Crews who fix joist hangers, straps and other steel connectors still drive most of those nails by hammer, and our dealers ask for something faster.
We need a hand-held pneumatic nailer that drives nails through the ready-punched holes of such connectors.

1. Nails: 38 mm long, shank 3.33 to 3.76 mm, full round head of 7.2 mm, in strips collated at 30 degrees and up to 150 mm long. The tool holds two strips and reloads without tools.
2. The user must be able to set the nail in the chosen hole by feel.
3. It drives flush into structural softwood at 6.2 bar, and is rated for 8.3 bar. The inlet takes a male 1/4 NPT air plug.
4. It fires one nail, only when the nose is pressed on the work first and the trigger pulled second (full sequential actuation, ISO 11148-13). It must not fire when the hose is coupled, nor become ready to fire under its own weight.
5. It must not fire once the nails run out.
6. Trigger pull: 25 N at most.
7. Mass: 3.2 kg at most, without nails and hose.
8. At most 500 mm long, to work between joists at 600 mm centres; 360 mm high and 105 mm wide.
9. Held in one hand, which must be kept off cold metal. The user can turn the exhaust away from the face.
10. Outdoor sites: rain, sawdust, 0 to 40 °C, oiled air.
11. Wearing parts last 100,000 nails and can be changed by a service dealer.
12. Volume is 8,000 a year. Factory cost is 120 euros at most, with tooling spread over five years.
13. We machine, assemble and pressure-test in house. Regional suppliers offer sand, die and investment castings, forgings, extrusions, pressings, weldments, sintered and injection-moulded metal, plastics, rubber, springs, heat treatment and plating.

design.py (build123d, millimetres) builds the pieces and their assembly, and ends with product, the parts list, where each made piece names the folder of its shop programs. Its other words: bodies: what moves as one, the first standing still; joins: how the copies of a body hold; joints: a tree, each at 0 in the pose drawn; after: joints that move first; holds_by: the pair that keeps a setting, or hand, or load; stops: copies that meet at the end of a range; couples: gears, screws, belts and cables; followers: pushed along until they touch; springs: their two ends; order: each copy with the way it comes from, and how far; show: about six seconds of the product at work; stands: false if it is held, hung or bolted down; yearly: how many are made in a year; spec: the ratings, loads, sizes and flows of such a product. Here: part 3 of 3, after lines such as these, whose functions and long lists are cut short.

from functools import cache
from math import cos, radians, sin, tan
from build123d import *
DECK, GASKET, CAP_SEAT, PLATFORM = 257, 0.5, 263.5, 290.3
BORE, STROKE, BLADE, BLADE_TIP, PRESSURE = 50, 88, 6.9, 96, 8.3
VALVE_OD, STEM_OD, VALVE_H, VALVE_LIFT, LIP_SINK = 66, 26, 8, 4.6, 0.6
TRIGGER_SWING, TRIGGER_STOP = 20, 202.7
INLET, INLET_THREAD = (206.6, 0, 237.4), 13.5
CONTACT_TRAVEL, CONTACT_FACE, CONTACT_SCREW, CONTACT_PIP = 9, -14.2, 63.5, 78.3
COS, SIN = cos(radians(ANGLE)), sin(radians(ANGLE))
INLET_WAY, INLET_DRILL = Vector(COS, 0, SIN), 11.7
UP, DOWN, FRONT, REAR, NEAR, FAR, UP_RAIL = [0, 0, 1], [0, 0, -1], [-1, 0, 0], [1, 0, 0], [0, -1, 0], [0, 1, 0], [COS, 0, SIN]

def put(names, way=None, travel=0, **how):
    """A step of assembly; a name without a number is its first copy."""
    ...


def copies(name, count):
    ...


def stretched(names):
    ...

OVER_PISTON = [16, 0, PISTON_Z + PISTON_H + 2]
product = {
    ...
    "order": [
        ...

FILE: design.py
        {"group": "post", "steps": [put("Post"), put("Piston stop", DOWN, 10)]},
        # The exhaust seal is folded through the stem's bore and opens in its recess
        {"group": "head", "steps": [put("Cap"), put("Deflector", UP, 15), put("Wave spring", UP, 10), put("Valve nut", UP, 15), stretched("Exhaust seal"),
                                    put("Main valve spring", DOWN, 30), put("@valve", DOWN, 40), put("@post", DOWN, 40), put("Centre screw", DOWN, 55)]},

        put("Gasket", UP, 10), put("@head", UP, 20), put(copies("Washer M5", 4), UP, 35), put(copies("Cap screw", 4), UP, 55),
        {"group": "stem", "steps": [put("Valve pin"), stretched(copies("Valve pin O-ring", 2))]},
        {"group": "trigger valve", "steps": [put("Lower spool"), stretched("Lower spool O-ring"), put("@stem", UP, 24), put("Valve pin spring", UP, 10), put("Upper spool", UP, 20), stretched("Upper spool O-ring")]},
        put("@trigger valve", DOWN, 65), put(copies("Spool pin", 2), NEAR, 35),
        {"group": "plug", "steps": [put("End plug"), stretched("Plug O-ring")]}, put("@plug", REAR, 30), put(copies("Plug screw", 2), REAR, 30),
        {"group": "contact", "steps": [put("Lower contact"), put("Probe spring", FRONT, 10), put("Probe", FRONT, 30), put("Probe pin", NEAR, 20), put("Upper contact", FRONT, 15),
                                       put("Contact washer", FRONT, 10), put("Lock washer-5", FRONT, 10), put("Contact screw", FRONT, 15), put("Contact spring", UP, 20)]},
        put("@contact", DOWN, 100), put("Guide block", REAR, 20), put("Block pin", NEAR, 40),
        put("Magazine", path=[[40 * COS, 0, 40 * SIN], [0, -50, 0]]), put(["Washer M5-5", "Washer M5-6"], NEAR, 25), put(copies("Magazine screw", 2), NEAR, 30), put("Handle bolt", NEAR, 35), put("Washer M6", FAR, 15), put("Lock nut M6", FAR, 15),
        {"group": "feeder", "steps": [put("Follower"), put("Lockout bar", FAR, 10), put("Bar screw", NEAR, 10), put("Drum", FAR, 10), put("Drum pin", FAR, 12), put("Feed spring", FAR, 10),
                                      put("Claw spring", NEAR, 10), put("Claw", path=[[11.2, 0, 0], [0, -25, 0]]), put("Claw pin", UP, 16)]},
        put("@feeder", UP_RAIL, 450), put("Feed strip", in_place="threaded"),
        put("End cap", UP_RAIL, 70), put("Washer M5-7", NEAR, 25), put("End cap screw", NEAR, 35), put("Lock nut M5", FAR, 12),
        {"group": "trigger", "steps": [put("Trigger"), put("Trip lever", UP, 25), put("Lever pin", NEAR, 22)]},
        put("Trigger spring", DOWN, 15), put("Lever spring", DOWN, 15), put("@trigger", path=[[7, 0, 0], [0, 0, -25], [0, -40, 0]]), put("Trigger pin", FAR, 42), stretched("Pin retainer")],
    "spec": {"size": [442, 94, 324], "grams": 2860, "mates": [["End plug-1", "1/4 NPT"]], "loads": [{"in": "Housing-1", "bar": PRESSURE}],
             "work": [{"drive": "trigger", "by": "finger", "out": "valve pin", "travel": 3, "newtons": 35}],
             "flows": [{"of": "air", "bar": PRESSURE, "in": list(Vector(INLET) - INLET_WAY * 4), "out": OVER_PISTON, "open": {"main valve": VALVE_LIFT}, "shut": {"main valve": 0}},
                       {"of": "air", "bar": PRESSURE, "in": OVER_PISTON, "out": [-24, 0, PLATFORM + 3], "open": {"main valve": 0}, "shut": {"main valve": VALVE_LIFT}}]},
    "show": [{"move": {"feed": 200}, "seconds": 1.2}, {"move": {"contact": CONTACT_TRAVEL}, "seconds": 0.6}, {"move": {"trigger": TRIGGER_SWING}, "seconds": 0.5}, {"move": {"main valve": VALVE_LIFT}, "seconds": 0.2},
             {"move": {"piston": STROKE}, "seconds": 0.5}, {"move": {"trigger": 0}, "seconds": 0.4}, {"move": {"main valve": 0}, "seconds": 0.2}, {"move": {"piston": 0}, "seconds": 0.5},
             {"move": {"contact": 0}, "seconds": 0.4}, {"move": {"feed": 0, "deflector": 90}, "seconds": 1.5}],
}
